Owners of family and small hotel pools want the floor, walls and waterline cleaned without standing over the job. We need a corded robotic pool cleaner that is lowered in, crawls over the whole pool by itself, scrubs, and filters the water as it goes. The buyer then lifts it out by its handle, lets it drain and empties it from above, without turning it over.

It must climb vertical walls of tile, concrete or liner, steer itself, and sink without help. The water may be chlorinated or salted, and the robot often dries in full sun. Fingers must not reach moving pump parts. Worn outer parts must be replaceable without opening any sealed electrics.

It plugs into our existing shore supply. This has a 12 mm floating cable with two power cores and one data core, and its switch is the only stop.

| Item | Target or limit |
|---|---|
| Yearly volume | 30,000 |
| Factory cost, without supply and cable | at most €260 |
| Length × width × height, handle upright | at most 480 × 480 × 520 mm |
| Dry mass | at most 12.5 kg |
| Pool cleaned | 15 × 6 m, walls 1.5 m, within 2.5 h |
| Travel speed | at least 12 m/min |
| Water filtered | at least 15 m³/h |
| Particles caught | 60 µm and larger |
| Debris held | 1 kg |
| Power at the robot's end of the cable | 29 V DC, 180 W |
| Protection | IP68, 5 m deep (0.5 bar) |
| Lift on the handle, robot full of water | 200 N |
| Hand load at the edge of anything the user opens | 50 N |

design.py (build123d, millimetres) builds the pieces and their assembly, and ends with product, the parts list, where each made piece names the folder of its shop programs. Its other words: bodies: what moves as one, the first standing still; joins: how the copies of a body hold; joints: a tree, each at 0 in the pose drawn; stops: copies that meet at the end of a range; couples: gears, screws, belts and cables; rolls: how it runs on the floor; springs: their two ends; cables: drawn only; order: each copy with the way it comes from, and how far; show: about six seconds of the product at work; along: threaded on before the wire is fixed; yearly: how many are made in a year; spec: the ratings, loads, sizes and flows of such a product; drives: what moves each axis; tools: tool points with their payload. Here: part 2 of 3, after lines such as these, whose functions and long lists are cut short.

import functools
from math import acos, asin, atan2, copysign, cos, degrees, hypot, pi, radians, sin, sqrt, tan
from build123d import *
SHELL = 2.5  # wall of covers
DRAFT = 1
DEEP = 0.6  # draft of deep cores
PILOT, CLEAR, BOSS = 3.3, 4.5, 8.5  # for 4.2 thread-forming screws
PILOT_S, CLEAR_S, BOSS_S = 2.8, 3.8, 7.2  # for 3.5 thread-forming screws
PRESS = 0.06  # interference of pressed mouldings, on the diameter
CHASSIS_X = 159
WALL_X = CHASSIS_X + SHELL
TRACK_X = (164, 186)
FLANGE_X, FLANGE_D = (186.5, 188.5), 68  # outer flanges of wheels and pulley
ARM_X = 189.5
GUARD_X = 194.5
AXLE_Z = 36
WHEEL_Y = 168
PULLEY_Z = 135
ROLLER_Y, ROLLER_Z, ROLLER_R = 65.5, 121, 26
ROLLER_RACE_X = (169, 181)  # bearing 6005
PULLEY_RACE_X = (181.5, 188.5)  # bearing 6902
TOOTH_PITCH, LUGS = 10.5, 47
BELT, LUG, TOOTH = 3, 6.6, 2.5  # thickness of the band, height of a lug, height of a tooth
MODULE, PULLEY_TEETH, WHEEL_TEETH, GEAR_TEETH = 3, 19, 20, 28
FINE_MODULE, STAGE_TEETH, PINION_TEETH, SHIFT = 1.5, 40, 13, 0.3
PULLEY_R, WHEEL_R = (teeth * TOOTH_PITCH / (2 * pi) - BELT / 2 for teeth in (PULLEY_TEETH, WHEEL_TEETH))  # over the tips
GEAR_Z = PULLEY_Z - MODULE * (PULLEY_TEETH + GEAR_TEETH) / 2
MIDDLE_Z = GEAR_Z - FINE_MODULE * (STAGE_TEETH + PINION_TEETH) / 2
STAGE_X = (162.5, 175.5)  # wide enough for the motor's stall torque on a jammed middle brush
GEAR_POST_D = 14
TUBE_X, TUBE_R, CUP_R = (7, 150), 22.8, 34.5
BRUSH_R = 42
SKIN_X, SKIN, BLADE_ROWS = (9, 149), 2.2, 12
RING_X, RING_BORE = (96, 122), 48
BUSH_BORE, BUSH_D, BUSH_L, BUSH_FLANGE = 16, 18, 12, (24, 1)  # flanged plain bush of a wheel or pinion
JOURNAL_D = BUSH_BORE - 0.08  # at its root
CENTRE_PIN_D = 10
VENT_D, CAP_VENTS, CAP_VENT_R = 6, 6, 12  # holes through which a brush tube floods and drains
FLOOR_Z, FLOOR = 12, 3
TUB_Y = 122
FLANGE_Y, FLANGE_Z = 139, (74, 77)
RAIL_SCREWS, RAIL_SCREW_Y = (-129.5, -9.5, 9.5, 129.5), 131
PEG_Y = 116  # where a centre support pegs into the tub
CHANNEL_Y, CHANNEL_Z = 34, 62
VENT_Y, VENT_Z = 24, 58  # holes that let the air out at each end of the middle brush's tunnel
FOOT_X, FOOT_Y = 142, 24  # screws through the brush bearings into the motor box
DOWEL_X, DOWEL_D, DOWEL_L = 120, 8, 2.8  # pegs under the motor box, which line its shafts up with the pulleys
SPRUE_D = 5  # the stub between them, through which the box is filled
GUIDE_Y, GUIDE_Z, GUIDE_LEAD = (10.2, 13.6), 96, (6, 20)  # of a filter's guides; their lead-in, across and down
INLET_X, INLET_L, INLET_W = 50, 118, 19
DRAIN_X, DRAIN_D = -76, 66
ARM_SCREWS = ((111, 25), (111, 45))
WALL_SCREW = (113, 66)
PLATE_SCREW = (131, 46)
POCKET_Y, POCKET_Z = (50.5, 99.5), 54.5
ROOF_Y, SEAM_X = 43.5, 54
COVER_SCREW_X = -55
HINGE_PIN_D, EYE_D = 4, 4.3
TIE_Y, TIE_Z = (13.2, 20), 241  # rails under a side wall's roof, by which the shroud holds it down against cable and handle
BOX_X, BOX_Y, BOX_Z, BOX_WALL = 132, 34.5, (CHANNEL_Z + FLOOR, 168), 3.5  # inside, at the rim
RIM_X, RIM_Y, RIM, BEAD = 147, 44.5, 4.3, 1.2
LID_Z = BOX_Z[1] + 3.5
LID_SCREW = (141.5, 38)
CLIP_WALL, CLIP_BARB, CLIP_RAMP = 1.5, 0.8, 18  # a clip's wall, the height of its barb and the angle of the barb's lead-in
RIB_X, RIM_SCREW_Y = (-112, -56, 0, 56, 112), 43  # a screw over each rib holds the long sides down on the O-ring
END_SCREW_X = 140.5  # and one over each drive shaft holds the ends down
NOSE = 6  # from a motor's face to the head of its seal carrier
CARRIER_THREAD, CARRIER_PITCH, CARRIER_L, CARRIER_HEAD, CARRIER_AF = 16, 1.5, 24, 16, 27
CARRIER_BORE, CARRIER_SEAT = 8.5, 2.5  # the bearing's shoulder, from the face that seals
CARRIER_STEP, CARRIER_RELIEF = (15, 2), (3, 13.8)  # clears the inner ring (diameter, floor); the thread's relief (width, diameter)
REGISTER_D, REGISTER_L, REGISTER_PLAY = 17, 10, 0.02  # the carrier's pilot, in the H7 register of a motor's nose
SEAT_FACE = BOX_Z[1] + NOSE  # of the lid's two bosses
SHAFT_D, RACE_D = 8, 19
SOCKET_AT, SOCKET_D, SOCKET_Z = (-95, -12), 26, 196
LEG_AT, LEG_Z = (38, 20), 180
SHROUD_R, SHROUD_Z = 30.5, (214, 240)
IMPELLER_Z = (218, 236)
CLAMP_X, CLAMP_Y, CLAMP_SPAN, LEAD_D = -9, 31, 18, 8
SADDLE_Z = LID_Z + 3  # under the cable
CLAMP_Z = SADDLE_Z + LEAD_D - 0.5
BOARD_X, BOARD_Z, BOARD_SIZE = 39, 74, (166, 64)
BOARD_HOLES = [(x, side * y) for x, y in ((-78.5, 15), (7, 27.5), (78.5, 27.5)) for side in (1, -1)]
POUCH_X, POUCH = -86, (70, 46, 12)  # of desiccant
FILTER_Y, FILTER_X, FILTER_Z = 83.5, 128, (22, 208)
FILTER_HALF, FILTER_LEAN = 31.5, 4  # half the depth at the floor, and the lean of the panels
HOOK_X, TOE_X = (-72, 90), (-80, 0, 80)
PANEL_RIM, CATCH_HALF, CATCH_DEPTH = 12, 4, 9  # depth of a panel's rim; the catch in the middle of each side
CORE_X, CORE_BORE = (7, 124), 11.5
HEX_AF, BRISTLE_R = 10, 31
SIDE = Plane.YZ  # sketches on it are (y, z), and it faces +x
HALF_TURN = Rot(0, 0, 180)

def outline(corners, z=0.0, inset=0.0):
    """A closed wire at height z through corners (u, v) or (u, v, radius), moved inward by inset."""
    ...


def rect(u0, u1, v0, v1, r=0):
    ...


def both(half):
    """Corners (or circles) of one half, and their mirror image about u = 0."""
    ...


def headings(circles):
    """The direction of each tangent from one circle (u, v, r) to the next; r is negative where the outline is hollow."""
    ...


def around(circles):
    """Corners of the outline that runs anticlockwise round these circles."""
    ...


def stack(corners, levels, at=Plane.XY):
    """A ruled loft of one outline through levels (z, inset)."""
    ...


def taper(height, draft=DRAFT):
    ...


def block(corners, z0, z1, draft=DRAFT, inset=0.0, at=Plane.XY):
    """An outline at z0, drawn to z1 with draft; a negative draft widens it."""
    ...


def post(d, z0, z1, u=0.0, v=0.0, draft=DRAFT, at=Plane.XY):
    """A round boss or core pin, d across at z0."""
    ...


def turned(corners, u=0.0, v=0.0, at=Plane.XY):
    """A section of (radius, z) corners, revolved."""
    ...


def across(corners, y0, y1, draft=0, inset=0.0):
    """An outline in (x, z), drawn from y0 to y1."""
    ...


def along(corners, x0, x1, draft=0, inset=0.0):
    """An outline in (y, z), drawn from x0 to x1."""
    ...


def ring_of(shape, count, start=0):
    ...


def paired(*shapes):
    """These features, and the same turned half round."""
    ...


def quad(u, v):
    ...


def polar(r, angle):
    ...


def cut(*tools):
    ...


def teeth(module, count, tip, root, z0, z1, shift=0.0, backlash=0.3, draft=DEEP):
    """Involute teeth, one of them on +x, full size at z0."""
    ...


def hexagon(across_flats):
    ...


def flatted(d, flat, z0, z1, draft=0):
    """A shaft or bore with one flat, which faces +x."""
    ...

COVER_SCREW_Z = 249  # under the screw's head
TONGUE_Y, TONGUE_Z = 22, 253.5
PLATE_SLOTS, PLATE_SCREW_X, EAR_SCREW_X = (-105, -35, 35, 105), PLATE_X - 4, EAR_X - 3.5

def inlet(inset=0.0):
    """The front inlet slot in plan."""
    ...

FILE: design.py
def chassis_side():
    """What stands out from one side of the chassis, and its hollows, as sketched on SIDE."""
    root, solids, hollows = CHASSIS_X - 0.5, [], []
    solids.append(post(GEAR_POST_D + 0.2, root, ARM_X, 0, GEAR_Z, 0.5))
    hollows.append(post(GEAR_POST_D - 4.6, ARM_X, CHASSIS_X, 0, GEAR_Z, DEEP))
    for side in (1, -1):
        y0, y1 = POCKET_Y
        solids.append(block(rect(side * 9, side * (TUB_Y - 4), FLOOR_Z, FLOOR_Z + FLOOR), root, FLANGE_X[1], DEEP))  # ledge that backs the track
        pocket = block(rect(side * (y0 - 2.8), side * (y1 + 3), FLOOR_Z + 1, POCKET_Z + 2.8), root, 178, DEEP) - block(rect(side * y0, side * (y1 + 4), FLOOR_Z, POCKET_Z), CHASSIS_X, 179, -DEEP)
        outrigger = block(rect(side * y1, side * (TUB_Y - 0.2), FLOOR_Z + 0.5, POCKET_Z + 2.9, 3), root, ARM_X, DEEP)
        outrigger -= block(rect(side * (y1 + 2.6), side * (TUB_Y - 2.8), FLOOR_Z + 3.4, POCKET_Z + 0.2, 1.5), ARM_X, CHASSIS_X, DEEP)
        solids += [pocket, outrigger, *(post(BOSS + 0.3, root, ARM_X, side * y, z, DEEP) for y, z in ARM_SCREWS)]
        solids += [block(rect(side * (y1 + 1), side * (TUB_Y - 1.5), z - 1.2, z + 1.2), root, ARM_X - 0.5, DEEP) for _, z in ARM_SCREWS]  # ribs that tie the bosses
        hollows += [post(PILOT, ARM_X, CHASSIS_X + 2, side * y, z, DEEP) for y, z in ARM_SCREWS]
        y, z = side * WALL_SCREW[0], WALL_SCREW[1]
        solids.append(post(BOSS, root, 169, y, z))
        hollows.append(post(PILOT, 169, CHASSIS_X - 1.5, y, z, DEEP))
        x0, x1 = ROLLER_RACE_X  # roller post: a shoulder, the race's seat, and the boss for the side plate's screw
        solids.append(turned([(10.6, root), (14.2, root), (14, x0), (12.5 + PRESS / 2, x0), (12.5 + PRESS / 2, x0 + 3), (12.44, x1), (12.2, x1 + 0.5), (12.1, x1 + 3), (10.9, x1 + 3)], side * ROLLER_Y, ROLLER_Z))
        solids.append(post(BOSS + 0.4, root, GUARD_X - 2.2, side * ROLLER_Y, ROLLER_Z, DEEP))
        hollows.append(post(PILOT, GUARD_X - 2, CHASSIS_X + 3, side * ROLLER_Y, ROLLER_Z, DEEP))
        hollows.append(post(VENT_D, CHASSIS_X + 0.1, 155, side * VENT_Y, VENT_Z))
    hollows.append(post(BUSH_BORE + 1, CHASSIS_X + 0.1, 153, 0, MIDDLE_Z, 0))
    return [SIDE * s for s in solids], [SIDE * s for s in hollows]


def drain_windows():
    web = lambda k: block([(0, 0), polar(60, 60 * k), polar(60, 60 * k + 60)], FLOOR_Z, FLOOR_Z + 8, 0, 1.5)
    ring = post(54, FLOOR_Z, FLOOR_Z + 8, draft=0) - post(16, FLOOR_Z, FLOOR_Z + 8, draft=0)
    return [Pos(DRAIN_X, -FILTER_Y) * (ring & web(k)) for k in range(6)]


FLAP_Z = FLOOR_Z + 2.2  # the seat of a drain flap
COLLAR_Z = 34


def filter_guide(side, way):
    """One of the two plates between which a filter's key slides. Its top is chamfered both ways."""
    (near, far), (lead, run), low = GUIDE_Y, GUIDE_LEAD, FLOOR_Z + FLOOR - 1
    x, lean = FILTER_X + 0.6, taper(GUIDE_Z - low, DEEP)
    plate = block(rect(side * x, side * 157, way * near, way * far), low, GUIDE_Z, DEEP)
    slope = across([(side * x, GUIDE_Z - run - 3), (side * (x + lean + lead), GUIDE_Z + 0.1), (side * x, GUIDE_Z + 0.1)], -far, far)
    bevel = along([(way * near, GUIDE_Z - 12), (way * (near + lean + 1), GUIDE_Z + 0.1), (way * near, GUIDE_Z + 0.1)], side * x, side * 158)
    return Pos(0, FILTER_Y) * plate.cut(slope, bevel)


def make_chassis():
    deck, (under, top) = FLOOR_Z + FLOOR, FLANGE_Z
    edge = TUB_Y + taper(top - FLOOR_Z, DEEP)
    flank = both([(TUB_Y, FLOOR_Z, 4), (edge, top), (121, 104, 20), (84, 153, 20), (40, 157)])
    solids, hollows = chassis_side()
    with BuildPart() as chassis:
        add(along(flank, -CHASSIS_X, CHASSIS_X))
        add(block(rect(-149, 149, -FLANGE_Y, FLANGE_Y, 2), under, top, 0))
        cut(block(rect(-155.2, 155.2, -TUB_Y + FLOOR, TUB_Y - FLOOR, 2), deck, 160, -DEEP))
        cut(block(rect(-155.7, 155.7, -130, 130), top, 160, -DEEP))
        cut(along(both([(edge - FLOOR - 0.5, top - 5), (edge - 0.8, top), (edge - 0.8, top + 1)]), -149, 149))  # leads a filter over the rim
        cut(along(around([(0, PULLEY_Z, 17.5), (17.5, 170, 1), (-17.5, 170, 1)]), -170, 170))  # lets the drive shafts down
        add(block(rect(-157, 157, -CHANNEL_Y - FLOOR, CHANNEL_Y + FLOOR), deck - 1, BOX_Z[0]))  # tunnel of the middle brush
        cut(*(block(rect(side * 1.3, side * 156, -CHANNEL_Y, CHANNEL_Y, 2), FLOOR_Z, CHANNEL_Z, DEEP) for side in (1, -1)))
        cut(along(both([(CHANNEL_Y, FLOOR_Z - 1), (CHANNEL_Y - 0.5, MIDDLE_Z - 8), (4.2, MIDDLE_Z - 8), (3.08, MIDDLE_Z + 3.05, 3)]), -3, 3))  # the rib's fork for the centre pin
        for side in (1, -1):  # guides and rests of the filter
            add(paired(filter_guide(side, 1), filter_guide(side, -1)))
            add(paired(block(rect(side * 121 - 1.2, side * 121 + 1.2, FILTER_Y - 28, FILTER_Y + 28), deck - 1, FILTER_Z[0])))
        add(paired(stack(inlet(-3), [(deck - 1, 0), (COLLAR_Z - 4, 0.3), (COLLAR_Z, 1.9)]), post(DRAIN_D + 8, deck - 1, FLAP_Z + FLOOR, DRAIN_X, -FILTER_Y)))
        cut(*paired(stack(inlet(), [(FLOOR_Z, -1.8), (FLOOR_Z + 2, 0), (COLLAR_Z, 0.4)])))
        cut(*paired(post(DRAIN_D + 2, FLOOR_Z, FLAP_Z, DRAIN_X, -FILTER_Y), post(6, FLOOR_Z, 20, DRAIN_X, -FILTER_Y, 0), *drain_windows()))
        add(paired(*solids))
        cut(*paired(*hollows))
        cut(*paired(*(post(CLEAR, under, top, x, RAIL_SCREW_Y, 0) for x in RAIL_SCREWS)))
        cut(*(post(CLEAR, CHANNEL_Z, BOX_Z[0], x, y, 0) for x, y in quad(FOOT_X, FOOT_Y)), post(SPRUE_D + 2, CHANNEL_Z, BOX_Z[0], draft=-DRAFT))
        cut(*paired(block(rect(DOWEL_X - 4.8, DOWEL_X + 4.8, -DOWEL_D / 2 - 0.05, DOWEL_D / 2 + 0.05, DOWEL_D / 2), CHANNEL_Z, BOX_Z[0], 0)))
        cut(*paired(block(rect(-2.1, 2.1, PEG_Y - 2.2, PEG_Y + 2.2), FLOOR_Z, deck, 0)))
    return chassis.part


def make_drain_flap():
    """An umbrella valve: it lets the water out when the robot is lifted."""
    with BuildPart() as flap:
        with BuildSketch(Plane.XZ):
            Polygon((0, -2), (DRAIN_D / 2 - 6, -1.8), (DRAIN_D / 2, -1), (DRAIN_D / 2, 0), (2.9, 0), (2.9, FLOOR), (3.6, FLOOR), (3.6, FLOOR + 0.6), (2, FLOOR + 3), (0, FLOOR + 3), align=None)
        revolve(axis=Axis.Z)
    return flap.part


def make_foam_block():
    (y0, y1), low, squeeze = POCKET_Y, FLOOR_Z + FLOOR, 0.7
    with BuildPart() as foam:
        add(block(rect((y0 - y1) / 2, (y1 - y0) / 2, low, POCKET_Z, 3), CHASSIS_X, 193, inset=-squeeze))
        cut(post(26, 193, 191, 0, (low + POCKET_Z) / 2, 5))
    return foam.part


# ---------------------------------------------------------------- track drive

TIGHT = 0.4  # on pulley and rollers: the track is 2.4 shorter than its path, which keeps it taut
TRACK_PATH = [(0, PULLEY_Z, PULLEY_R + BELT / 2 - TIGHT), (-ROLLER_Y, ROLLER_Z, TIGHT - ROLLER_R - LUG - BELT / 2), (-WHEEL_Y, AXLE_Z, WHEEL_R + BELT / 2),
              (WHEEL_Y, AXLE_Z, WHEEL_R + BELT / 2), (ROLLER_Y, ROLLER_Z, TIGHT - ROLLER_R - LUG - BELT / 2)]  # the middle of the band


@functools.cache
def track_teeth():
    """Place (y, z) and heading of each tooth, from the top of the pulley on."""
    ways, legs = headings(TRACK_PATH), []
    for k, (u, v, r) in enumerate(TRACK_PATH):
        after = TRACK_PATH[(k + 1) % len(TRACK_PATH)]
        legs.append(((ways[k] - ways[k - 1]) * copysign(1, r) % (2 * pi) * abs(r), k, True))
        legs.append((sqrt((after[0] - u) ** 2 + (after[1] - v) ** 2 - (after[2] - r) ** 2), k, False))
    length, places = sum(leg[0] for leg in legs), []
    for n in range(2 * LUGS):
        s = (legs[0][0] / 2 + n * length / (2 * LUGS)) % length
        for run, k, bent in legs:
            if s <= run:
                break
            s -= run
        u, v, r = TRACK_PATH[k]
        way, on = (ways[k - 1] + s / r, 0) if bent else (ways[k], s)
        places.append((u + r * sin(way) + on * cos(way), v - r * cos(way) + on * sin(way), degrees(way)))
    return places


def wheel_angle(y):
    """The angle of a track wheel at which a gap takes the tooth that lies furthest out."""
    u, v, _ = max(track_teeth(), key=lambda place: place[0] * y)
    return degrees(atan2(v - AXLE_Z, u - y)) + 180 / WHEEL_TEETH


def make_track():
    (x0, x1), half, path = TRACK_X, BELT / 2, around(TRACK_PATH)  # moulded as it lies on the wheels
    tooth = block([(-3.2, half - 0.8), (3.2, half - 0.8), (1.6, half + TOOTH, 0.6), (-1.6, half + TOOTH, 0.6)], x0, x1, DEEP)
    lug = block([(-4, 0.8 - half), (4, 0.8 - half), (2.9, -half - LUG, 1), (-2.9, -half - LUG, 1)], x0, x1, DEEP, 0.03)
    places = [Pos(u, v) * Rot(0, 0, way) for u, v, way in track_teeth()]
    with BuildPart() as track:
        add(block(path, x0, x1, DEEP, -half))
        cut(block(path, x0, x1, -DEEP, half))
        add([place * tooth for place in places] + [place * lug for place in places[::2]])
    return track.part


PULLEY_WEB, END_FLOAT = 176, 1.2  # the guard's race places the pulley; shaft and hub float in its socket
SHAFT_END, SHAFT_FLAT = PULLEY_WEB - END_FLOAT, 7
HUB_AF, HUB_L, HUB_BORE, HUB_EDGE = 14, 12, (SHAFT_D + 0.15, SHAFT_FLAT + 0.15), 0.4


def make_drive_hub():
    """Takes the torque from the shaft's flat, which would crush acetal, and spreads it over a hexagon."""
    with BuildPart() as hub:
        add(block(hexagon(HUB_AF), HUB_EDGE, HUB_L - HUB_EDGE, 0))
        for land, end in ((HUB_EDGE, 0), (HUB_L - HUB_EDGE, HUB_L)):  # lead-ins, each with a land for the punch
            add(stack(hexagon(HUB_AF), [(land, 0.2), (end, 0.2 + HUB_EDGE)]))
            cut(post(HUB_BORE[0] + 0.4, land, end, draft=-45))
        cut(flatted(*HUB_BORE, 0, HUB_L))
    return hub.part


def make_drive_pulley():
    (x0, x1), web = PULLEY_RACE_X, PULLEY_WEB
    with BuildPart() as pulley:
        add(teeth(MODULE, PULLEY_TEETH, PULLEY_R + 0.06, MODULE * (PULLEY_TEETH / 2 - 1.25), FLANGE_X[0], TRACK_X[0] - 0.5, backlash=0.25))
        add(post(FLANGE_D, *FLANGE_X, draft=0))
        cut(post(47, TRACK_X[0] - 0.5, web), post(47, x1, web + SHELL))  # cored from both sides
        add(post(21.6, web + 1, TRACK_X[0] - 0.5))
        add(post(33.4, web + 1, x1))
        add(ring_of(block(rect(9.5, 24, -0.9, 0.9), web + 0.5, TRACK_X[0] + 1), 6))
        cut(turned([(0, web + SHELL), (12.5, web + SHELL), (12.6, x0), (14 - PRESS / 2, x0), (14 - PRESS / 2, x0 + 3), (14.01, x1 - 0.4), (14.4, x1), (0, x1)]))  # seat of the 6902 race
        cut(block(hexagon(HUB_AF + 0.15), web, WALL_X, -DEEP))
    return pulley.part


def make_guide_roller():
    x0, x1 = ROLLER_RACE_X
    inner, outer = TRACK_X[0] - 0.5, TRACK_X[1] + 1
    with BuildPart() as roller:
        with BuildSketch(Plane.XZ):  # the bore takes a 6005 race
            Polygon((ROLLER_R - 0.1, inner), (ROLLER_R, x0 + 5), (ROLLER_R - 0.12, outer - 0.8), (ROLLER_R - 0.9, outer), (24.2, outer), (24, x1 + 0.5), (23.56, x1), (23.5 - PRESS / 2, x0 + 3), (23.5 - PRESS / 2, x0), (21.5, x0),
                    (21.5, x0 - 2), (24.2, x0 - 2), (24.3, inner), align=None)
        revolve(axis=Axis.Z)
    return roller.part


def make_compound_gear():
    """Turns the middle brush at about twice the main brushes' speed. Its web is the pinion's thrust face."""
    (x0, x1), outer = STAGE_X, TRACK_X[1]
    pitch, fine = MODULE * GEAR_TEETH / 2, FINE_MODULE * STAGE_TEETH / 2
    with BuildPart() as gear:
        add(teeth(MODULE, GEAR_TEETH, pitch + MODULE, pitch - 2.5, x1 + 0.5, outer, backlash=0.2, draft=0.5))
        cut(post(2 * pitch - 8.4, outer, x1 + 3))
        add(teeth(FINE_MODULE, STAGE_TEETH, fine + FINE_MODULE * (1 - SHIFT), fine - FINE_MODULE * (1.25 + SHIFT), x1 + 0.5, x0, -SHIFT, 0.05, 0.5))
        cut(post(2 * fine - 9, x0, x1 + 0.5))
        add([post(20, x1 + 1, ARM_X), post(20, x1 + 1, CHASSIS_X + 0.4)])
        add(ring_of(block(rect(9, pitch - 3.6, -1, 1), x1 + 2, outer - 1), 8))
        cut(post(GEAR_POST_D + 0.55, CHASSIS_X, ARM_X + 1, draft=0.5))
    return gear.part


BEARING_X = (128, 154)  # the middle brush's bearing blocks
JOURNAL_X = BEARING_X[1] + BUSH_FLANGE[1] - BUSH_L  # the inner end of bush and journal
HEX_L, PINION_BORES, COLLAR_D, PINION_ROOT = 14, (10.4, 4.6), 23.4, STAGE_X[0] - 0.8


def make_brush_pinion():
    """Runs in a bush, and turns the brush by a hexagon. Its collar bears on the chassis, its thrust ring on the gear's web."""
    root, x1, pitch, tip = PINION_ROOT, STAGE_X[1], FINE_MODULE * PINION_TEETH / 2, JOURNAL_X - HEX_L
    with BuildPart() as pinion:
        add(teeth(FINE_MODULE, PINION_TEETH, pitch + FINE_MODULE * (1 + SHIFT) - 0.1, pitch - FINE_MODULE * (1.25 - SHIFT), root, x1 - 0.7, SHIFT, 0.05, 0.5))
        add([post(14, x1 - 1, x1 + 0.2), post(COLLAR_D, root, CHASSIS_X + 0.4)])
        add(turned([(0, root), (JOURNAL_D / 2 + 0.06, root), (JOURNAL_D / 2 - 0.1, JOURNAL_X + 0.6), (JOURNAL_D / 2 - 0.6, JOURNAL_X), (0, JOURNAL_X)]))
        add(stack(hexagon(HEX_AF), [(JOURNAL_X, 0), (tip + 2, 0.11), (tip, 1.2)]))
        cut(post(PINION_BORES[0], x1 + 0.2, JOURNAL_X + 2.5, draft=DEEP), post(PINION_BORES[1], JOURNAL_X + 3, tip, draft=DEEP))
    return pinion.part


def bush_seat(mouth, way, u=0.0, v=0.0):
    """The hole into which a bush is pressed, from the face at mouth."""
    r, deep = (BUSH_D - PRESS) / 2, BUSH_L - BUSH_FLANGE[1]
    return turned([(radius, mouth + way * z) for radius, z in ((0, 0), (r + 0.5, 0), (r + 0.085, 0.5), (r, deep - 2.6), (r, deep), (0, deep))], u, v)


STUB_X = ARM_X + BUSH_L - BUSH_FLANGE[1]  # the outer end of a wheel's stub and of its bush


def make_wheel_arm():
    y, z = PLATE_SCREW
    plan = around([(103, 21, 3), (122, 21, 3), (WHEEL_Y, AXLE_Z, 12.5), (126, 54, 4), (103, 53, 3)])
    with BuildPart() as arm:
        add(block(plan, ARM_X, 196))
        cut(block(plan, 196, ARM_X + 2.8, inset=2.2))
        add([post(BUSH_D + 4.8, ARM_X + 1, STUB_X - 0.3, WHEEL_Y, AXLE_Z), post(BOSS, ARM_X + 1, PLATE_SCREW_X - 2, y, z)])
        add([block(rect(103.4, 118, 52.5, 54.5), ARM_X + 1, ARM_X - 2.5, 0), post(7, ARM_X + 1, ARM_X - 1.5, y, z, 0)])  # a key in the outrigger; a cover for the screw's tip
        cut(bush_seat(ARM_X, 1, WHEEL_Y, AXLE_Z), post(PILOT + 0.1, PLATE_SCREW_X - 2, ARM_X - 2, y, z, DEEP))
        cut(*(post(CLEAR, ARM_X, ARM_X + 3, *at, 0) for at in ARM_SCREWS))
    return arm.part


def make_mirrored_wheel_arm():
    with BuildPart() as arm:
        add(make_wheel_arm())
        mirror(about=Plane.YZ, mode=Mode.REPLACE)
    return arm.part


# ---------------------------------------------------------------- brushes

def tube_r(x):
    """The outside of a brush tube, which tapers toward the middle of the robot."""
    return TUBE_R - taper(TUBE_X[1] - x, 0.5)


def tube_key(more=0.0):
    """The rib that turns the skin."""
    return Solid.make_loft([outline(rect(tube_r(x) - 1, tube_r(x) + 1.2 + more, -half - more, half + more), x) for x, half in ((TUBE_X[0], 0.8), (TUBE_X[1], 2.05))], ruled=True)


DRUM_X, SPIGOT_L = 156, 36  # where the track wheel's teeth end inside the tube's cup, and how much further its spigot goes
MOUTH_R, MOUTH_L, BARB = 18.4, 7.5, 0.6  # the narrow mouth at the tube's inner end, behind which the cap's hooks snap
BARB_X = TUBE_X[0] + MOUTH_L + 0.1


def make_track_wheel():
    """Its spigot is pressed into the brush tube, so that the two are one stiff axle between their bearings."""
    (x0, x1), face, end = FLANGE_X, ARM_X - BUSH_FLANGE[1] - 0.3, DRUM_X - SPIGOT_L
    spigot = lambda x: TUBE_R - SHELL + 0.045 + (x - TUBE_X[1] - SHELL) * tan(radians(0.56))  # 0.09 tight at the tube's mouth, 0.03 at its own end
    with BuildPart() as wheel:
        add(teeth(MODULE, WHEEL_TEETH, WHEEL_R + 0.06, WHEEL_R - 3.2, x0, DRUM_X, backlash=0.5, draft=0.5))
        add(post(FLANGE_D, x0, x1, draft=0))
        cut(post(2 * WHEEL_R - 9.4, DRUM_X, x0 - 0.5), post(BUSH_FLANGE[0] + 2, face, x1, draft=0))
        add(turned([(spigot(x0), x0), (spigot(end + 2), end + 2), (spigot(end) - 0.7, end), (spigot(end) - 1.7, end), (spigot(end) - 2.4, x0)]))
        add(turned([(0, face), (JOURNAL_D / 2, face), (JOURNAL_D / 2 - 0.11, STUB_X - 0.6), (JOURNAL_D / 2 - 0.6, STUB_X), (0, STUB_X)]))
        cut(post(JOURNAL_D - 5.4, x0 - 1, STUB_X - SHELL))
        add(ring_of(block(rect(7, WHEEL_R - 4.2, -0.8, 0.8), x0, x0 - 9), 5))
    return wheel.part


FOAM_X, FOAM_AF = (52, 177), 31.2


def make_tube_foam():
    """Carries part of the robot's weight under water. Its corners are squeezed in the track wheel's spigot, and water passes along its flats."""
    with BuildPart() as foam:
        add(block(hexagon(FOAM_AF), *FOAM_X, 0))
    return foam.part


def make_brush_tube():
    (x0, x1), rim = TUBE_X, TRACK_X[0] - 0.7
    seat = WHEEL_R + 0.18 - taper(FLANGE_X[0] - rim, 0.5)  # round the wheel's teeth
    with BuildPart() as tube:
        add([post(2 * TUBE_R, x1, x0, draft=0.5), tube_key()])
        add(turned([(0, x1), (CUP_R - 0.3, x1, 2), (CUP_R, rim), (0, rim)]))
        cut(post(2 * seat, rim, DRUM_X, draft=0.5), post(2 * seat - 2, DRUM_X, x1 + SHELL), post(2 * (TUBE_R - SHELL), x1 + SHELL, x0 + MOUTH_L, draft=0.5))
        cut(turned([(0, x0), (MOUTH_R + 0.5, x0), (MOUTH_R - 0.07, x0 + 0.5), (MOUTH_R, x0 + MOUTH_L), (0, x0 + MOUTH_L)]))
        add(ring_of(block(rect(WHEEL_R - 2.6, CUP_R - 1, -1.5, 1.5), x1 + 1, rim - 0.5), 4, 180 / WHEEL_TEETH))  # keys in the wheel's gaps
    return tube.part


def barb_windows():
    """The openings in a brush cap's flange through which its barbs are formed."""
    root, neck = TUBE_X[0] - 3, MOUTH_R - 0.12
    window = turned([(neck, BARB_X), (neck + 1.5, BARB_X), (neck + 1.7, root), (neck - 0.12, root)]) & block(rect(0, 30, -4.1, 4.1), BARB_X, root, -DEEP)
    return ring_of(window, 3)


def make_brush_cap():
    """The inner flange and bearing of a brush half."""
    x0, neck, pin = TUBE_X[0], MOUTH_R - 0.12, CENTRE_PIN_D / 2 + 0.2
    tip, barb = BARB_X + 3.5, MOUTH_R + BARB
    hook = turned([(neck - 1.9, x0), (neck, x0), (neck, BARB_X), (barb, BARB_X), (barb, BARB_X + 0.8), (neck - 0.5, tip), (neck - 1.7, tip)]) & block(rect(0, 30, -4.08, 4.08), x0, tip, DEEP)
    with BuildPart() as cap:
        with BuildSketch(Plane.XZ):
            Polygon((pin + 0.5, x0 - 3.6), (pin + 2.6, x0 - 3.6), (pin + 2.6, x0 - 2.6), (CUP_R - 1, x0 - 2.6), (CUP_R - 1, x0), (neck, x0), (neck - 0.08, x0 + 6.5), (neck - 0.5, x0 + 7), (neck - 1.8, x0 + 7),
                    (neck - 1.9, x0), (pin + 2.6, x0), (pin + 2.3, x0 + 12), (pin - 0.1, x0 + 12), (pin + 0.04, x0 - 3.1), align=None)
        revolve(axis=Axis.Z)
        cut(*ring_of(block(rect(12, 22, -6, 6), x0, tip, -DRAFT), 3))  # frees the hooks
        add(ring_of(hook, 3))
        cut(*barb_windows(), *ring_of(post(VENT_D, x0 - 2.6, x0, CAP_VENT_R), CAP_VENTS, 180 / CAP_VENTS))
    return cap.part

def make_brush_skin():
    """Rows of blades with cross fins between them."""
    (x0, x1), (r0, r1), root = SKIN_X, RING_X, TUBE_R + SKIN - 1.6
    slit, span, half, aside = 1.5, (r0 - 0.5 - x0) / 4, 3.8, 7
    blades = [(x0 + k * span + 0.1, x0 + (k + 1) * span - slit * (k < 3)) for k in range(4)] + [(r1 + 0.5, x1 - 0.1)]
    fins = [x0 + 5 + 12.4 * k for k in range(7)] + [r1 + 7, r1 + 20]
    fin = lambda x, y: along(rect(y - half, y + half, x - 0.95, x + 0.95), sqrt((root - 0.4) ** 2 - (abs(y) + half) ** 2), sqrt((BRUSH_R - 3) ** 2 - y ** 2), DRAFT)
    # Moulded round, not flat and wrapped: in each quarter two rows of fins lie in the line of draw and one on the parting
    quarter = [shape for x in fins for shape in (fin(x, -aside), fin(x, aside), Rot(0, 0, 45) * fin(x, 0))]
    with BuildPart() as skin:
        add(turned([(0, x0), (tube_r(x0) + SKIN + 0.4, x0), (tube_r(x1) + SKIN, x1), (0, x1)]))
        add([blade for a, b in blades for blade in ring_of(along(rect(-0.95, 0.95, a, b), root, BRUSH_R, DRAFT), BLADE_ROWS)])
        add([copy for shape in quarter for copy in ring_of(shape, 4)])
        cut(post(2 * TUBE_R - 0.6, TUBE_X[1], 0, draft=0.5), tube_key(0.1))  # it is stretched over the tube
    return skin.part


def make_climbing_ring():
    with BuildPart() as ring:
        with BuildSketch(Plane.XY.offset(RING_X[0])):
            Circle(BRUSH_R)
            Circle(RING_BORE / 2, mode=Mode.SUBTRACT)
        extrude(amount=RING_X[1] - RING_X[0])
    return ring.part


SUPPORT_Z = FLANGE_Z[0] - FLOOR  # under the foot of a centre support


def make_centre_support():
    """Hangs under the chassis's flange and carries the inner ends of two brush halves."""
    web = around([(TUB_Y + 2.8, 34, 2), (WHEEL_Y, AXLE_Z, 10), (151, 62, -12), (FLANGE_Y - 2.5, SUPPORT_Z + 1.5, 1), (TUB_Y + 2.8, SUPPORT_Z + 1.5, 1)])
    under, wall = FLOOR_Z - 0.1, TUB_Y + 0.7
    toe = [(PEG_Y - 2, under - 5, 2), (wall + 2, under - 5, 4), (152, 32), (wall + 0.4, 40), (wall, under), (PEG_Y + 2, under), (PEG_Y + 2, FLOOR_Z + FLOOR, 0.8), (PEG_Y - 2, FLOOR_Z + FLOOR, 0.8)]
    with BuildPart() as support:
        add([block(web, -1.8, 1.8, 0), block(toe, -1.8, 1.8, 0)])  # the toe pegs into the chassis's floor
        for side in (1, -1):
            add(block(rect(TUB_Y + 1, FLANGE_Y - 1, SUPPORT_Z - 0.08, FLANGE_Z[0]), 0, side * 15, DEEP))
            add([post(14, 0, side * 3, WHEEL_Y, AXLE_Z, 0), post(CENTRE_PIN_D + 0.1, 0, side * 18, WHEEL_Y, AXLE_Z, 0.5)])
            cut(post(6.4, side * 18, side * 1, WHEEL_Y, AXLE_Z))
            cut(block(rect(RAIL_SCREW_Y - 2.2, RAIL_SCREW_Y + 2.2, SUPPORT_Z - 1, FLANGE_Z[0] + 1), side * (RAIL_SCREWS[2] - 2.3), side * 16, -DRAFT))
    return support.part


def core_section():
    """A square tube with a T-slot on each side."""
    half = CORE_BORE / 2 + 1.5
    quarter = [(half, -4.2), (half, 4.2), (half + 2.4, 4.2), (half + 2.4, 1.1), (half + 4, 1.1), (half + 3.6, 5.8), (half + 0.2, 5.8)]
    quarter = quarter[1:] + [(v, u) for u, v in reversed(quarter[1:])]
    return [(u * c - v * s, u * s + v * c) for c, s in ((1, 0), (0, 1), (-1, 0), (0, -1)) for u, v in quarter]


def make_middle_brush_core():
    with BuildPart() as core:
        with BuildSketch(Plane.XY.offset(CORE_X[0])):
            Polygon(*core_section(), align=None)
            Rectangle(CORE_BORE, CORE_BORE, mode=Mode.SUBTRACT)
        extrude(amount=CORE_X[1] - CORE_X[0])
    return core.part


def make_bristle_strip():
    (x0, x1), foot, count = CORE_X, CORE_BORE / 2 + 1.5, 12
    pitch = (x1 - x0 - 1) / count
    with BuildPart() as strip:
        add([across(rect(foot + 0.1, foot + 2.3, x0 + 0.3, x1 - 0.3), 0, side * 4, DRAFT) for side in (1, -1)])
        add(block(rect(foot + 1, foot + 7, -0.9, 0.9), x0 + 0.5, x1 - 0.5, 0))
        stations = [x0 + 0.5 + (k + 0.5) * pitch for k in range(count)]  # each bristle is a stem with a crossed head
        add([block(rect(foot + 6, BRISTLE_R, -0.7, 0.7), x - 3.7, x + 3.7, 0) for x in stations])
        add([block(rect(BRISTLE_R - 9, BRISTLE_R - 0.5, -2.6, 2.6), x - 0.6, x + 0.6, 0) for x in stations])
    return strip.part


CAP_FLANGE, CAP_D, CAP_HUB_D = 3.5, 25, 16.4


def cap_plug():
    """The flange that keeps the strips in, and the square that is pressed into the core."""
    half = CORE_BORE / 2
    return [post(CAP_D, 0, CAP_FLANGE), stack(rect(-half, half, -half, half, 1), [(0, -PRESS / 2), (-3, -PRESS / 2), (-18, 0.2)])]


def make_core_cap():
    """The inner end of a middle brush; it runs on the centre pin."""
    with BuildPart() as cap:
        add(cap_plug())
        cut(post(6.55, CAP_FLANGE, -16.5, draft=DEEP), post(7.5, CAP_FLANGE, CAP_FLANGE - 0.6, draft=45))
    return cap.part


def make_drive_cap():
    """The outer end. Its hub lies in the bearing block, and holds the brush in line until the pinion's hexagon is in its socket."""
    top = JOURNAL_X - 0.4 - CORE_X[1]
    with BuildPart() as cap:
        add([*cap_plug(), turned([(0, 0), (CAP_HUB_D / 2, 0), (CAP_HUB_D / 2 - 0.2, top - 0.5), (CAP_HUB_D / 2 - 0.7, top), (0, top)])])
        cut(stack(hexagon(HEX_AF + 0.2), [(top, -0.6), (top - 1, 0), (top - HEX_L, 0.12)]), post(6.55, top, -16.5, draft=DEEP))
    return cap.part


def make_middle_brush_bearing():
    (x0, x1), under = BEARING_X, CHANNEL_Z - FLOOR
    with BuildPart() as bearing:
        add(block(rect(-31, 31, under - 0.15, CHANNEL_Z), x1, x0, DEEP))
        add(post(BUSH_D + 5.6, x1, x0, 0, MIDDLE_Z))
        add([block([(side * 7.6, MIDDLE_Z + 6.5), (side * 10.4, MIDDLE_Z + 4), (side * 16, under + 1), (side * 13, under + 1)], x1, x0, DEEP) for side in (1, -1)])
        cut(bush_seat(x1, -1, 0, MIDDLE_Z), post(CAP_HUB_D + 1, JOURNAL_X + 1, x0, 0, MIDDLE_Z))
        cut(*(SIDE.to_local_coords(post(CLEAR, under - 1, CHANNEL_Z + 1, FOOT_X, y, 0)) for y in (-FOOT_Y, FOOT_Y)))
    return bearing.part


# ---------------------------------------------------------------- motor unit

SEAL_GROOVE = (1.7, 3.9, 2.3)  # from the inside, width, depth: for a cord of 3
CARRIER_RING = (17.5, 2)  # O-ring under a seal carrier's head
MOTOR_FACE = BOX_X - 2  # of a gear motor's flange
GEAR_FLANGE, PUMP_FLANGE, FLANGE_RIB_Y = 56, 64, 18
SHAFT = Plane((0, 0, PULLEY_Z), x_dir=(0, 1, 0), z_dir=(1, 0, 0))  # of the right drive


def box_plan(out=0.0):
    return rect(-BOX_X - out, BOX_X + out, -BOX_Y - out, BOX_Y + out, 5 + out)


def rim_plan():
    return rect(-RIM_X, RIM_X, -RIM_Y, RIM_Y, 6)


def ring_seat(z, at=Plane.XY, d=REGISTER_D):
    """The hole for a seal carrier's pilot or the receptacle's shank, with the seat of its O-ring in the face at z."""
    return turned([(0, z - 12), (d / 2 + 0.05, z - 12), (d / 2 + 0.15, z - 1.6), (11.2, z - 1.6), (11.2, z + 1), (0, z + 1)], at=at)


def side_screws():
    return [(x, side * RIM_SCREW_Y) for x in RIB_X for side in (1, -1)]


def rim_screws():
    return side_screws() + [(side * END_SCREW_X, 0) for side in (1, -1)]


def foot_hollows():
    low = BOX_Z[0]
    return [hollow for x, y in quad(FOOT_X, FOOT_Y) for hollow in (post(PILOT, low - 1, low + 14.5, x, y, DEEP), block(rect(x * 0.945, x * 0.975, y - 2, y + 2), low - 1, low + 14.5))]


def make_motor_box():
    (low, top), (land, groove, deep) = BOX_Z, SEAL_GROOVE
    with BuildPart() as box:
        add([block(box_plan(BOX_WALL), top, low, DEEP), block(rim_plan(), top, top - RIM)])
        add([block(rect(x - 1.4, x + 1.4, -BOX_Y - 8, BOX_Y + 8), top - 1, low + 12, 0.5) for x in RIB_X])
        add(paired(block(rect(-BOX_X, BOX_X, RIM_Y - 2.3, RIM_Y - 0.3), top - 1, top - RIM - BEAD)))  # beads that the clips hook behind
        add([post(BOSS, top - 1, top - 13, x, y) for x, y in quad(*LID_SCREW)] + [post(BOSS_S + 0.2, top, top - 13, x, y) for x, y in side_screws()])
        add(paired(turned([(2, low), (DOWEL_D / 2, low), (DOWEL_D / 2 - 0.03, low - 2), (DOWEL_D / 2 - 0.6, low - DOWEL_L), (2.05, low - DOWEL_L)], DOWEL_X)))
        add(post(SPRUE_D, low, low - DOWEL_L, draft=3))
        add(paired(post(30, BOX_X + 1, MOTOR_FACE + NOSE, at=SHAFT)))
        for y in (-FOOT_Y, FOOT_Y):  # feet
            add(paired(along(rect(y - 4.4, y + 4.4, low, low + 17), BOX_X, FOOT_X + 4.3, DEEP)))
        cut(block(box_plan(), top, low + BOX_WALL, DEEP))
        for y in (-FLANGE_RIB_Y, FLANGE_RIB_Y):  # ribs that seat a gear motor's flange and keep it from turning
            add(paired(block(rect(MOTOR_FACE - 6, BOX_X + 1, y - 1.7, y + 1.7), low + 1, PULLEY_Z - GEAR_FLANGE / 2 - 0.05, DEEP)))
        pocket = rect(POUCH_X - POUCH[0] / 2, POUCH_X + POUCH[0] / 2, -POUCH[1] / 2, POUCH[1] / 2, 4)  # squeezes the pouch
        add(block(pocket, low + 1, low + 14, inset=-1.4) - block(pocket, low + 1, low + 14, -DRAFT, 0.8))
        add([post(BOSS_S, low + 1, BOARD_Z, BOARD_X + x, y) for x, y in BOARD_HOLES])
        cut(*(post(PILOT_S - 0.4, BOARD_Z, low + 2, BOARD_X + x, y, DEEP) for x, y in BOARD_HOLES))
        cut(block(box_plan(land + groove), top, top - deep, 0) - block(box_plan(land), top, top - deep, 0))
        cut(*paired(ring_seat(MOTOR_FACE + NOSE, SHAFT)))
        cut(*paired(across([(BOX_X + BOX_WALL, top - RIM - 1), (RIM_X + 1, top - RIM - 1), (RIM_X + 1, top - RIM + 0.2), (BOX_X + BOX_WALL, top - RIM)], -BOX_Y + 4, BOX_Y - 4)))  # draft for the side cores
        add(paired(along(rect(-BOSS_S / 2, BOSS_S / 2, top - 13, top - RIM + 1), BOX_X, END_SCREW_X + BOSS_S / 2, DEEP)))  # lugs of the end screws
        cut(*(post(PILOT, top, top - 13, x, y, DEEP) for x, y in quad(*LID_SCREW)), *(post(PILOT_S, top, top - 11.5, x, y, DEEP) for x, y in rim_screws()), *foot_hollows())
    return box.part


def make_motor_seat():
    """A wedge that takes up the end wall's draft, so that the motor's flange lies parallel to the O-ring's seat. With its tongue up, the lid won't shut."""
    half, tongue = GEAR_FLANGE / 2, FLANGE_RIB_Y - 2
    thick = lambda v: BOX_X - taper(BOX_Z[1] - PULLEY_Z - v, DEEP) - MOTOR_FACE
    with BuildPart() as seat:
        add(block(both([(tongue, -half - 8, 2), (tongue, -half), (half, -half, 3), (half, half, 3)]), 0, 3))
        add(along([(-40, 0), (40, 0), (40, thick(40)), (-40, thick(-40))], -40, 40), mode=Mode.INTERSECT)
        cut(post(REGISTER_D + 0.3, 0, 3, draft=-DRAFT))
    return seat.part


def make_box_lid():
    under, top = BOX_Z[1], LID_Z
    with BuildPart() as lid:
        add([block(rim_plan(), under, top), *(post(BOSS_S + 0.2, under, top, x, y) for x, y in side_screws())])
        add([block(rect(x - 1, x + 1, -BOX_Y - 1.5, 24), top, top + 4) for x in (-66, 66, 104)] + [block(rect(64, 134, -1, 1), top, top + 3.5)])
        add(block(box_plan(-0.3), under, under - 3) - block(box_plan(-2.3), under, under - 3, -DRAFT))  # spigot
        add([block(rect(side * (PUMP_FLANGE / 2 + 0.1), side * (PUMP_FLANGE / 2 + 2.6), -24, 24), under, under - 5) for side in (1, -1)])  # keep the pump motor from turning
        cut(block(rect(-PUMP_FLANGE / 2 - 0.1, PUMP_FLANGE / 2 + 0.1, -40, 40), under, under - 4, -DRAFT))
        for (x, y), d in (((0, 0), REGISTER_D), (SOCKET_AT, CARRIER_THREAD + 0.2)):
            add(post(30, top, SEAT_FACE, x, y))
            cut(ring_seat(SEAT_FACE, Pos(x, y), d))
        for x, y in quad(*LEG_AT):
            add(post(BOSS_S, top, LEG_Z, x, y))
            cut(post(PILOT_S, LEG_Z, under + 1.5, x, y, DEEP))
        vee = along([(CLAMP_Y + y, SADDLE_Z + z) for y, z in both([(1.7, 0), (4.3, 2.6), (4.6, 9)])], CLAMP_X - 7, CLAMP_X + 7)
        add([block(rect(x - 1, x + 1, CLAMP_Y - 6.5, CLAMP_Y + 6.5), top, SADDLE_Z + 5) - vee for x in (CLAMP_X - 5, CLAMP_X + 5)])  # saddles; the clamp kinks the cable between them
        for y in (CLAMP_Y - CLAMP_SPAN / 2, CLAMP_Y + CLAMP_SPAN / 2):
            add(post(BOSS_S + 0.2, top, CLAMP_Z, CLAMP_X, y))
            cut(post(PILOT_S, CLAMP_Z, under + 3, CLAMP_X, y, DEEP))
        cut(*(post(CLEAR, top, under, x, y, -DRAFT) for x, y in quad(*LID_SCREW)), *(post(CLEAR_S, top, under, x, y, -DRAFT) for x, y in rim_screws()))
    return lid.part


def make_box_clip():
    """Springs over the rims of lid and box, and hooks behind the box's bead."""
    top, low, y = LID_Z, BOX_Z[1] - RIM - BEAD, RIM_Y + 0.1
    hook, tip, wall = RIM_Y - 2.4, BOX_Y + BOX_WALL + 0.6, CLIP_WALL
    land, crest = hook - 0.5, low + CLIP_BARB
    section = [(y + wall, low - wall, wall), (y + wall, top + wall, wall), (BOX_Y - 1, top + wall), (BOX_Y - 1, top + 0.5), (BOX_Y + 1, top), (y, top),
               (y, low), (hook, low), (hook, crest), (land, crest), (tip, crest - taper(land - tip, CLIP_RAMP)), (tip, low - wall)]
    with BuildPart() as clip:
        add([along(section, 0, side * 12, 0.5) for side in (1, -1)])
    return clip.part


def make_seal_carrier():
    """Screws into a motor's nose, M16 x 1.5 with thread locker, and draws it to the wall; holds a 698 bearing and an 8 x 19 x 7 seal, true to its pilot."""
    r, head, (width, relief), (step, floor) = CARRIER_THREAD / 2, CARRIER_HEAD, CARRIER_RELIEF, CARRIER_STEP
    pilot, near, far = (REGISTER_D - REGISTER_PLAY) / 2, REGISTER_L, REGISTER_L + width
    with BuildPart() as carrier:
        with BuildSketch():
            RegularPolygon(CARRIER_AF / 2, 6, major_radius=False)
        extrude(amount=head)
        add(turned([(0, 0), (pilot, 0), (pilot, 0.5 - near), (r, -near), (relief / 2, -near), (relief / 2, -far), (r, -far), (r, 1 - CARRIER_L), (r - 1, -CARRIER_L), (0, -CARRIER_L)]))
        cut(turned([(0, floor), (step / 2, floor), (step / 2, CARRIER_SEAT), (RACE_D / 2, CARRIER_SEAT), (RACE_D / 2, head - 0.5), (RACE_D / 2 + 0.5, head), (0, head)]))
        Hole(CARRIER_BORE / 2)
    return carrier.part


def blade_section(r):
    """Chord and camber of a blade at radius r, as (y, z) from the leading edge on. Turning anticlockwise from above, it pumps upward and tightens its screw."""
    z0, z1 = IMPELLER_Z
    half = 0.9 * r
    return [(half, z0 + 1), (0, (z0 + z1) / 2 - 1.2), (-half, z1 - 1.5)]


def blade_face(r, up, down):
    line = blade_section(r)
    upper, lower = ([Vector(r, y, z + dz) for y, z in line] for dz in (up, -down))
    return Wire([Edge.make_three_point_arc(*upper), Edge.make_line(upper[2], lower[2]), Edge.make_three_point_arc(*lower[::-1]), Edge.make_line(lower[0], upper[0])])


def under_blade():
    """The room below the middle of one blade."""
    return Solid.make_loft([blade_face(r, 0, 30) for r in (4, SHROUD_R)], ruled=True)


def make_impeller():
    z0, z1 = IMPELLER_Z
    blade = Solid.make_loft([blade_face(4, 1.5, 1.5), blade_face(SHROUD_R, 0.6, 0.6)], ruled=True) & post(2 * SHROUD_R - 1.6, z0 + 0.6, z1 - 1.2, draft=0)
    with BuildPart() as impeller:
        add(post(13.2, z0 - 1, z1))
        add(ring_of(post(13.3, z0 - 1, z1, draft=-DRAFT) & under_blade(), 3))  # under the blades the hub draws the other way
        add(ring_of(blade, 3))
        cut(flatted(6.1, 5.1, z1 - 3, z0 - 1, -DEEP), post(3.3, z1 - 3, z1, draft=0))
    return impeller.part


POST_Z = COVER_SCREW_Z - 2.2  # where the top cover is screwed down


HOOK_Y, HOOK_TIP = 17.4, SEAM_X + 14.5  # of the four roof hooks
HOOK_ROOT = [(46, SHROUD_Z[0]), (SEAM_X - 0.5, TIE_Z + 0.3), (HOOK_TIP - 1.5, TIE_Z + 0.3), (HOOK_TIP, TIE_Z + 1.8)]  # the underside of a roof hook, as (x, z)


def make_shroud():
    (z0, z1), r, screw = SHROUD_Z, SHROUD_R, COVER_SCREW_X
    with BuildPart() as shroud:
        add(turned([(r, z0), (r + 2.6, z0), (r + 2.3, z1), (r + 0.3, z1)]))
        add([turned(rect(ring, ring + 1.8, z0 - 3, z0)) for ring in (7.6, 13.3, 19, 24.7)] + ring_of(block(rect(8, r + 2, -0.9, 0.9), z0, z0 - 3, 0), 6))  # finger guard
        hook = across([(41, z0), *HOOK_ROOT, (HOOK_TIP - 0.2, TIE_Z + 6), (50, TIE_Z + 8), (43, z1 - 4), (41, z1 - 4.5)], -25, 25)
        add(paired(*(hook & block(rect(40, 70, y - 1.7, y + 1.7), z0, TONGUE_Z, DEEP) for y in (-HOOK_Y, HOOK_Y))))  # hold both roofs down against a pull on the cable or the handle
        for x, y in quad(*LEG_AT):
            way = degrees(atan2(y, x))
            add([post(12, z0, LEG_Z - 2, x, y, DEEP), post(12, z0, z1 - 4, x, y, DEEP), Rot(0, 0, way) * block(rect(r + 1.5, hypot(x, y) - 5, -1.4, 1.4), z0, z1 - 5)])
            cut(post(8.3, z1 - 4, LEG_Z + 2.2, x, y, 0.7), post(CLEAR_S, LEG_Z, LEG_Z + 3, x, y, 0), post(BOSS_S + 0.3, LEG_Z - 2, LEG_Z, x, y, 0))
        add([post(BOSS + 0.4, z0, POST_Z, screw, draft=DEEP), block(rect(screw + 3, -r - 1.5, -1.4, 1.4), z0, z1 - 2)])  # post for the top cover
        add(block(rect(screw - 3, screw - 0.2, -12.6, 12.6), z0, TONGUE_Z + 0.4, DEEP))  # wings that carry the left side wall's roof
        cut(post(13.4, POST_Z, 256, screw, draft=-DRAFT), post(PILOT, POST_Z, POST_Z - 14, screw), post(4.8, z0, POST_Z - 14, screw))
    return shroud.part


CLAMP_T = 3


def make_cable_clamp():
    """A channel, whose tooth presses the cable down between the lid's saddles."""
    half = CLAMP_SPAN / 2 + 4
    with BuildPart() as clamp:
        with BuildSketch():
            RectangleRounded(12.4, 2 * half, 1)
        extrude(amount=CLAMP_T)
        add([block(rect(side * 3.9, side * 6, 1 - half, half - 1), CLAMP_T, CLAMP_T + 4) for side in (1, -1)])
        with Locations((0, -CLAMP_SPAN / 2, CLAMP_T), (0, CLAMP_SPAN / 2, CLAMP_T)):
            Hole(CLEAR_S / 2)
        add(block(rect(-1.3, 1.3, -4.8, 4.8), 0, -2.5, 12))
    return clamp.part


# ---------------------------------------------------------------- filters

def filter_half(z):
    """Half the depth of a filter frame at height z."""
    return FILTER_HALF - taper(z - FILTER_Z[0], FILTER_LEAN)


def collar(inset=0.0):
    """The frame's ridge round the inlet, in its own plan."""
    return [(u, v + FILTER_Y, r) for u, v, r in inlet(inset)]


RIDGE_Z, HOOK_Z = 46, FILTER_Z[1] + 1.2
RIDGE_HALF, RIDGE_BEAD = INLET_W / 2 + 5.4, (1.4, 4)  # the bead that holds the valve: how far it stands out, and how far its underside lies below the ridge's top
PANEL = Plane((0, -FILTER_HALF, FILTER_Z[0]), x_dir=(1, 0, 0), z_dir=(0, -cos(radians(FILTER_LEAN)), sin(radians(FILTER_LEAN))))  # z faces out
PANEL_H = (FILTER_Z[1] - FILTER_Z[0]) / cos(radians(FILTER_LEAN))


def catch(side):
    """A ramp on the frame's end, over which a panel's loop snaps; in the panel's coordinates."""
    ramp = [(-1, 5 - CATCH_DEPTH), (0, 5 - CATCH_DEPTH), (0.8, 1.5 - CATCH_DEPTH), (0.8, -CATCH_DEPTH), (-1, -CATCH_DEPTH)]
    return across([(side * (FILTER_X + u), z) for u, z in ramp], PANEL_H / 2 - CATCH_HALF + 0.3, PANEL_H / 2 + CATCH_HALF - 0.3)


def toe_windows(z0, z1):
    """In the frame's floor, for the toes of both panels."""
    return [window for x in TOE_X for window in paired(block(rect(x - 6.3, x + 6.3, FILTER_HALF - 7.4, FILTER_HALF - 3.8), z0, z1, 0))]


def make_filter_frame():
    (z0, z1), x = FILTER_Z, FILTER_X
    flank = both([(FILTER_HALF, z0), (filter_half(z1), z1)])
    octagon = [(-9.8, 32), (-5, 26), (5, 26), (9.8, 32), (9.8, 56), (5, 62), (-5, 62), (-9.8, 56)]
    rib = [(9.8, 78), (7.6, 78), (7.6, 32.8), (3.3, 27.4), (5, 26), (9.8, 32)]  # its foot turns in, to find the guides
    with BuildPart() as frame:
        add(along(flank, -x, x) & stack(rect(-x - 1, x + 1, z0, z1), [(-33, 0.35), (0, 0), (33, 0.35)], Plane.XZ))
        cut(*(across(rect(-x + 2.6, x - 2.6, z0 + 2.8, z1 - 2.8, 2), 0, side * 33, -DEEP) for side in (1, -1)))
        ridge = [(INLET_X - INLET_L / 2 - 5.6, z0 + 1), (INLET_X + INLET_L / 2 + 5.6, z0 + 1), (INLET_X + INLET_L / 2 + 5, RIDGE_Z), (INLET_X - INLET_L / 2 - 5, RIDGE_Z)]
        bead = rect(INLET_X - INLET_L / 2, INLET_X + INLET_L / 2, RIDGE_Z - RIDGE_BEAD[1], RIDGE_Z - 0.5)
        for side in (1, -1):
            add([across(ridge, 0, side * RIDGE_HALF, DEEP), across(bead, side * (RIDGE_HALF - 1), side * (RIDGE_HALF + RIDGE_BEAD[0]))])
        cut(block(collar(-3.3), z0 - 1, RIDGE_Z + 1, DEEP), *toe_windows(z0 - 1, z0 + 3.5))
        add(across(both([(104, z1 - 1), (102, z1 + 8, 3), (26, z1 + 8), (22, z1 + 13, 3)]), -1.25, 1.25))  # fin for the panels' hooks and for the fingers
        cut(*(across(rect(u - 6.5, u + 6.5, z1 + 0.2, HOOK_Z + 2.2), -2, 2) for hook in HOOK_X for u in (hook, -hook)))
        add(along(octagon, x - 1, x + 9, DRAFT) - along(octagon, x, x + 9, -DRAFT, 2.2))  # the two end keys differ
        add([along([(side * y, z) for y, z in rib], -x + 1, -x - 9, DRAFT) for side in (1, -1)])
        add([face * Location(PANEL) * catch(side) for face in (Location(), HALF_TURN) for side in (1, -1)])
        for side in (1, -1):  # finger pads and ribs on the ends
            pad = both([(11, 128), (10, 162)])
            add(along(pad, side * (x - 1), side * (x + 4), DRAFT) - along(pad, side * x, side * (x + 4), -DRAFT, 2))
            add([along(rect(-20, 20, z, z + 2), side * (x - 1), side * (x + 1.5)) for z in (98, 105)])
    return frame.part


SCREEN = rect(-FILTER_X + 7, FILTER_X - 7, 26, PANEL_H - 7)


def hook_width(x):
    return block(rect(x - 6.1, x + 6.1, PANEL_H - 10, PANEL_H + 30), SHELL + 1, -30, DEEP)


def toe_notch(x):
    """The gap in a panel's flange through which a toe's face is formed."""
    return block(rect(x - 6, x + 6, -1, 3.1), -4, SHELL + 1, -DRAFT)


def loop_window(side):
    return block(rect(side * (FILTER_X - 0.1), side * (FILTER_X + 4), PANEL_H / 2 - CATCH_HALF, PANEL_H / 2 + CATCH_HALF), -CATCH_DEPTH - 0.1, SHELL + 1, -DRAFT)


def make_filter_panel():
    """Toes, hooks and a loop in the middle of each side hold it on the frame against the pump's suction."""
    x, (low, high), bar = FILTER_X, (30, PANEL_H - 11), 4
    middle, wide = (low + high) / 2, x - 11
    spokes = [(wide, middle), (wide, high), (0, high), (-wide, high), (-wide, middle), (-wide, low), (0, low), (wide, low)]
    hook = [(-filter_half(HOOK_Z) - 2.4, HOOK_Z - 4), (-filter_half(HOOK_Z - 4), HOOK_Z - 4), (-filter_half(HOOK_Z), HOOK_Z), (5.5, HOOK_Z + 0.3), (5.5, HOOK_Z + 1.2), (2.2, HOOK_Z + 3),
            (1.35, HOOK_Z + 3), (1.35, HOOK_Z + 2.1), (-filter_half(HOOK_Z) - 2.2, HOOK_Z + 2.3)]
    with BuildPart() as panel:
        add(block(rect(-x, x, 0.3, PANEL_H, 3), 0, SHELL, 0))
        cut(along([(-1, 0.4), (1.8, SHELL + 0.1), (-1, SHELL + 0.1)], -x - 1, x + 1))  # lead-in at its foot
        rim = [outline(rect(2.6 - x, x - 2.6, 2.65 + taper(z, FILTER_LEAN), PANEL_H - 3.1, 2), z, taper(z)) for z in (0, -PANEL_RIM)]
        add(Solid.make_loft(rim, ruled=True) - block(rect(5 - x, x - 5, 5.6, PANEL_H - 5.5, 1), 0, -PANEL_RIM, -DRAFT))
        for side in (1, -1):
            loop = PANEL_H / 2 - CATCH_HALF - 3, PANEL_H / 2 + CATCH_HALF + 3
            add([block(rect(side * (x - 1), side * (x + 2.1), *loop), 0, SHELL, 0), block(rect(side * (x + 0.1), side * (x + 2.1), *loop), 0, -CATCH_DEPTH - 3, DEEP)])
            cut(loop_window(side))
        cut(*(block([(0, middle, 1), (*a, 1), (*b, 1)], -0.5, SHELL, 0, bar / 2) for a, b in zip(spokes, spokes[1:] + spokes[:1])))
        add([PANEL.to_local_coords(along(hook, u - 7, u + 7)) & hook_width(u) for u in HOOK_X])
        for u in TOE_X:  # toes stand in the frame's floor
            add(block(rect(u - 6, u + 6, 0.7, 4), -4, -6.8, 0))
            cut(toe_notch(u))
    return panel.part


def make_filter_screen():
    """Pleated polyester, 50 micron."""
    z0, z1 = SCREEN[0][1], SCREEN[2][1]
    pitch, count = 8, 29
    with BuildPart() as screen:
        add(block(SCREEN, 0, -6, 0))
        groove = lambda x, face, way: across([(x - 3.3, face), (x + 3.3, face), (x, face - way * 5.2)], z0 + 4, z1 - 4)
        cut(*(groove((k - (count - 1) / 2) * pitch, 0, 1) for k in range(count)), *(groove((k - (count - 2) / 2) * pitch, -6, -1) for k in range(count - 1)))
    return screen.part


VALVE_HALF, VALVE_WALL = (INLET_L / 2 + 5.1, RIDGE_HALF + RIDGE_BEAD[0] - 0.1), 1.2  # inside its skirt
SKIRT_Z, BAND_Z = -8, (-6.7, -3.7)  # from the ridge's top


def skirt_plan(out):
    half_l, half_w = VALVE_HALF
    return rect(-half_l - out, half_l + out, -half_w - out, half_w + out, 0.8 + out)


def valve_form(out=0.0):
    half_l, half_w = VALVE_HALF
    return Solid.make_loft([outline(rect(-half_l - out, half_l + out, -w - out, w + out, 0.8 + out), z, taper(z - SKIRT_Z, DEEP)) for z, w in ((SKIRT_Z, half_w), (1, half_w), (38, 2.5), (44, 2.5))], ruled=True)


def make_inlet_valve():
    """A limp sleeve whose hem hooks under the ridge's bead. The flow spreads its lips, and backflow presses them together."""
    hem = rect(-INLET_L / 2, INLET_L / 2, SKIRT_Z, -RIDGE_BEAD[1] - 0.1)
    low, high = BAND_Z
    with BuildPart() as valve:
        add(valve_form(VALVE_WALL))
        add([block(skirt_plan(VALVE_WALL + 1.5), SKIRT_Z, low - 0.05), stack(skirt_plan(VALVE_WALL + 0.5), [(high + 0.05, 0), (high + 0.7, 0.02), (high + 2.5, 0.8)])])  # the band's groove
        cut(valve_form())
        add([across(hem, side * RIDGE_HALF, side * (RIDGE_HALF + 2)) for side in (1, -1)])
    return valve.part


def make_valve_band():
    """A stiff frame round the valve's skirt. The hem is twice as thick as the gap that it leaves at the bead."""
    low, high = BAND_Z
    with BuildPart() as band:
        add(block(rect(-VALVE_HALF[0] - 5, VALVE_HALF[0] + 5, -VALVE_HALF[1] - 7.2, VALVE_HALF[1] + 7.2, 4), low, high))
        cut(stack(skirt_plan(VALVE_WALL - 0.15), [(low, -0.5), (low + 0.6, 0), (high, 0.05)]))
    return band.part


# ---------------------------------------------------------------- bought parts

def tapping_screw(d, length):
    head, high = 1.9 * d, 0.83 * d
    with BuildPart() as screw:
        with BuildSketch(Plane.XZ):
            Polygon((0, -length), (0.1 * d, -length), (d / 2, 0.8 * d - length), (d / 2, 0), (head / 2, 0), (head / 2, 0.5 * high), (0.32 * head, high), (0, high), align=None)
        revolve(axis=Axis.Z)
        cut(*(block(rect(-a * d, a * d, -b * d, b * d), high, 0.45 * high, 0) for a, b in ((0.5, 0.1), (0.1, 0.5))))
    return screw.part


def make_screw():
    return tapping_screw(4.2, 13)


def make_long_screw():
    return tapping_screw(4.2, 19)


def make_small_screw():
    return tapping_screw(3.5, 9.5)


def make_lip_screw():
    return tapping_screw(3.5, 13)


def make_board_screw():
    return tapping_screw(2.9, 8)


def make_impeller_screw():
    with BuildPart() as screw:
        add(turned([(0, -10), (1.5, -10), (1.5, 0), (2.8, 0), (2.8, 1.1), (1.6, 2.4), (0, 2.4)]))
    return screw.part


def sleeve(bore, d, length, z=0.0):
    with BuildPart() as part:
        with BuildSketch(Plane.XY.offset(z)):
            Circle(d / 2)
            if bore:
                Circle(bore / 2, mode=Mode.SUBTRACT)
        extrude(amount=length)
    return part.part


HINGE_PIN_L, CENTRE_PIN_L = 16, 40


def make_hinge_pin():
    """Its middle is grooved and bites in the rail's lug; its plain ends run in the lip's eyes."""
    with BuildPart() as pin:
        Cylinder(HINGE_PIN_D / 2, HINGE_PIN_L)
        chamfer(pin.edges().filter_by(GeomType.CIRCLE), 0.4)
        Cylinder(HINGE_PIN_D / 2 + 0.04, HINGE_PIN_L / 3)  # three crests
    return pin.part


def make_axle_bush():
    """Origin under the flange."""
    (flange, thick), bore, r = BUSH_FLANGE, BUSH_BORE / 2, BUSH_D / 2
    with BuildPart() as bush:
        add(turned([(bore, thick - BUSH_L), (r - 0.5, thick - BUSH_L), (r, thick - BUSH_L + 0.8), (r, 0), (flange / 2, 0), (flange / 2, thick), (bore + 0.3, thick), (bore, thick - 0.3)]))
    return bush.part


def make_centre_pin():
    with BuildPart() as pin:
        Cylinder(3, CENTRE_PIN_L, align=(Align.CENTER, Align.CENTER, Align.MIN))
        chamfer(pin.edges().filter_by(GeomType.CIRCLE), 0.6)
    return pin.part


def make_roller_race_inner():
    return sleeve(25, 32, 12)


def make_roller_race_outer():
    return sleeve(32.1, 47, 12)


def make_pulley_race_inner():
    return sleeve(15, 19.2, 7)


def make_pulley_race_outer():
    return sleeve(19.3, 28, 7)


def make_shaft_bearing_inner():
    return sleeve(SHAFT_D, 11.5, 6)
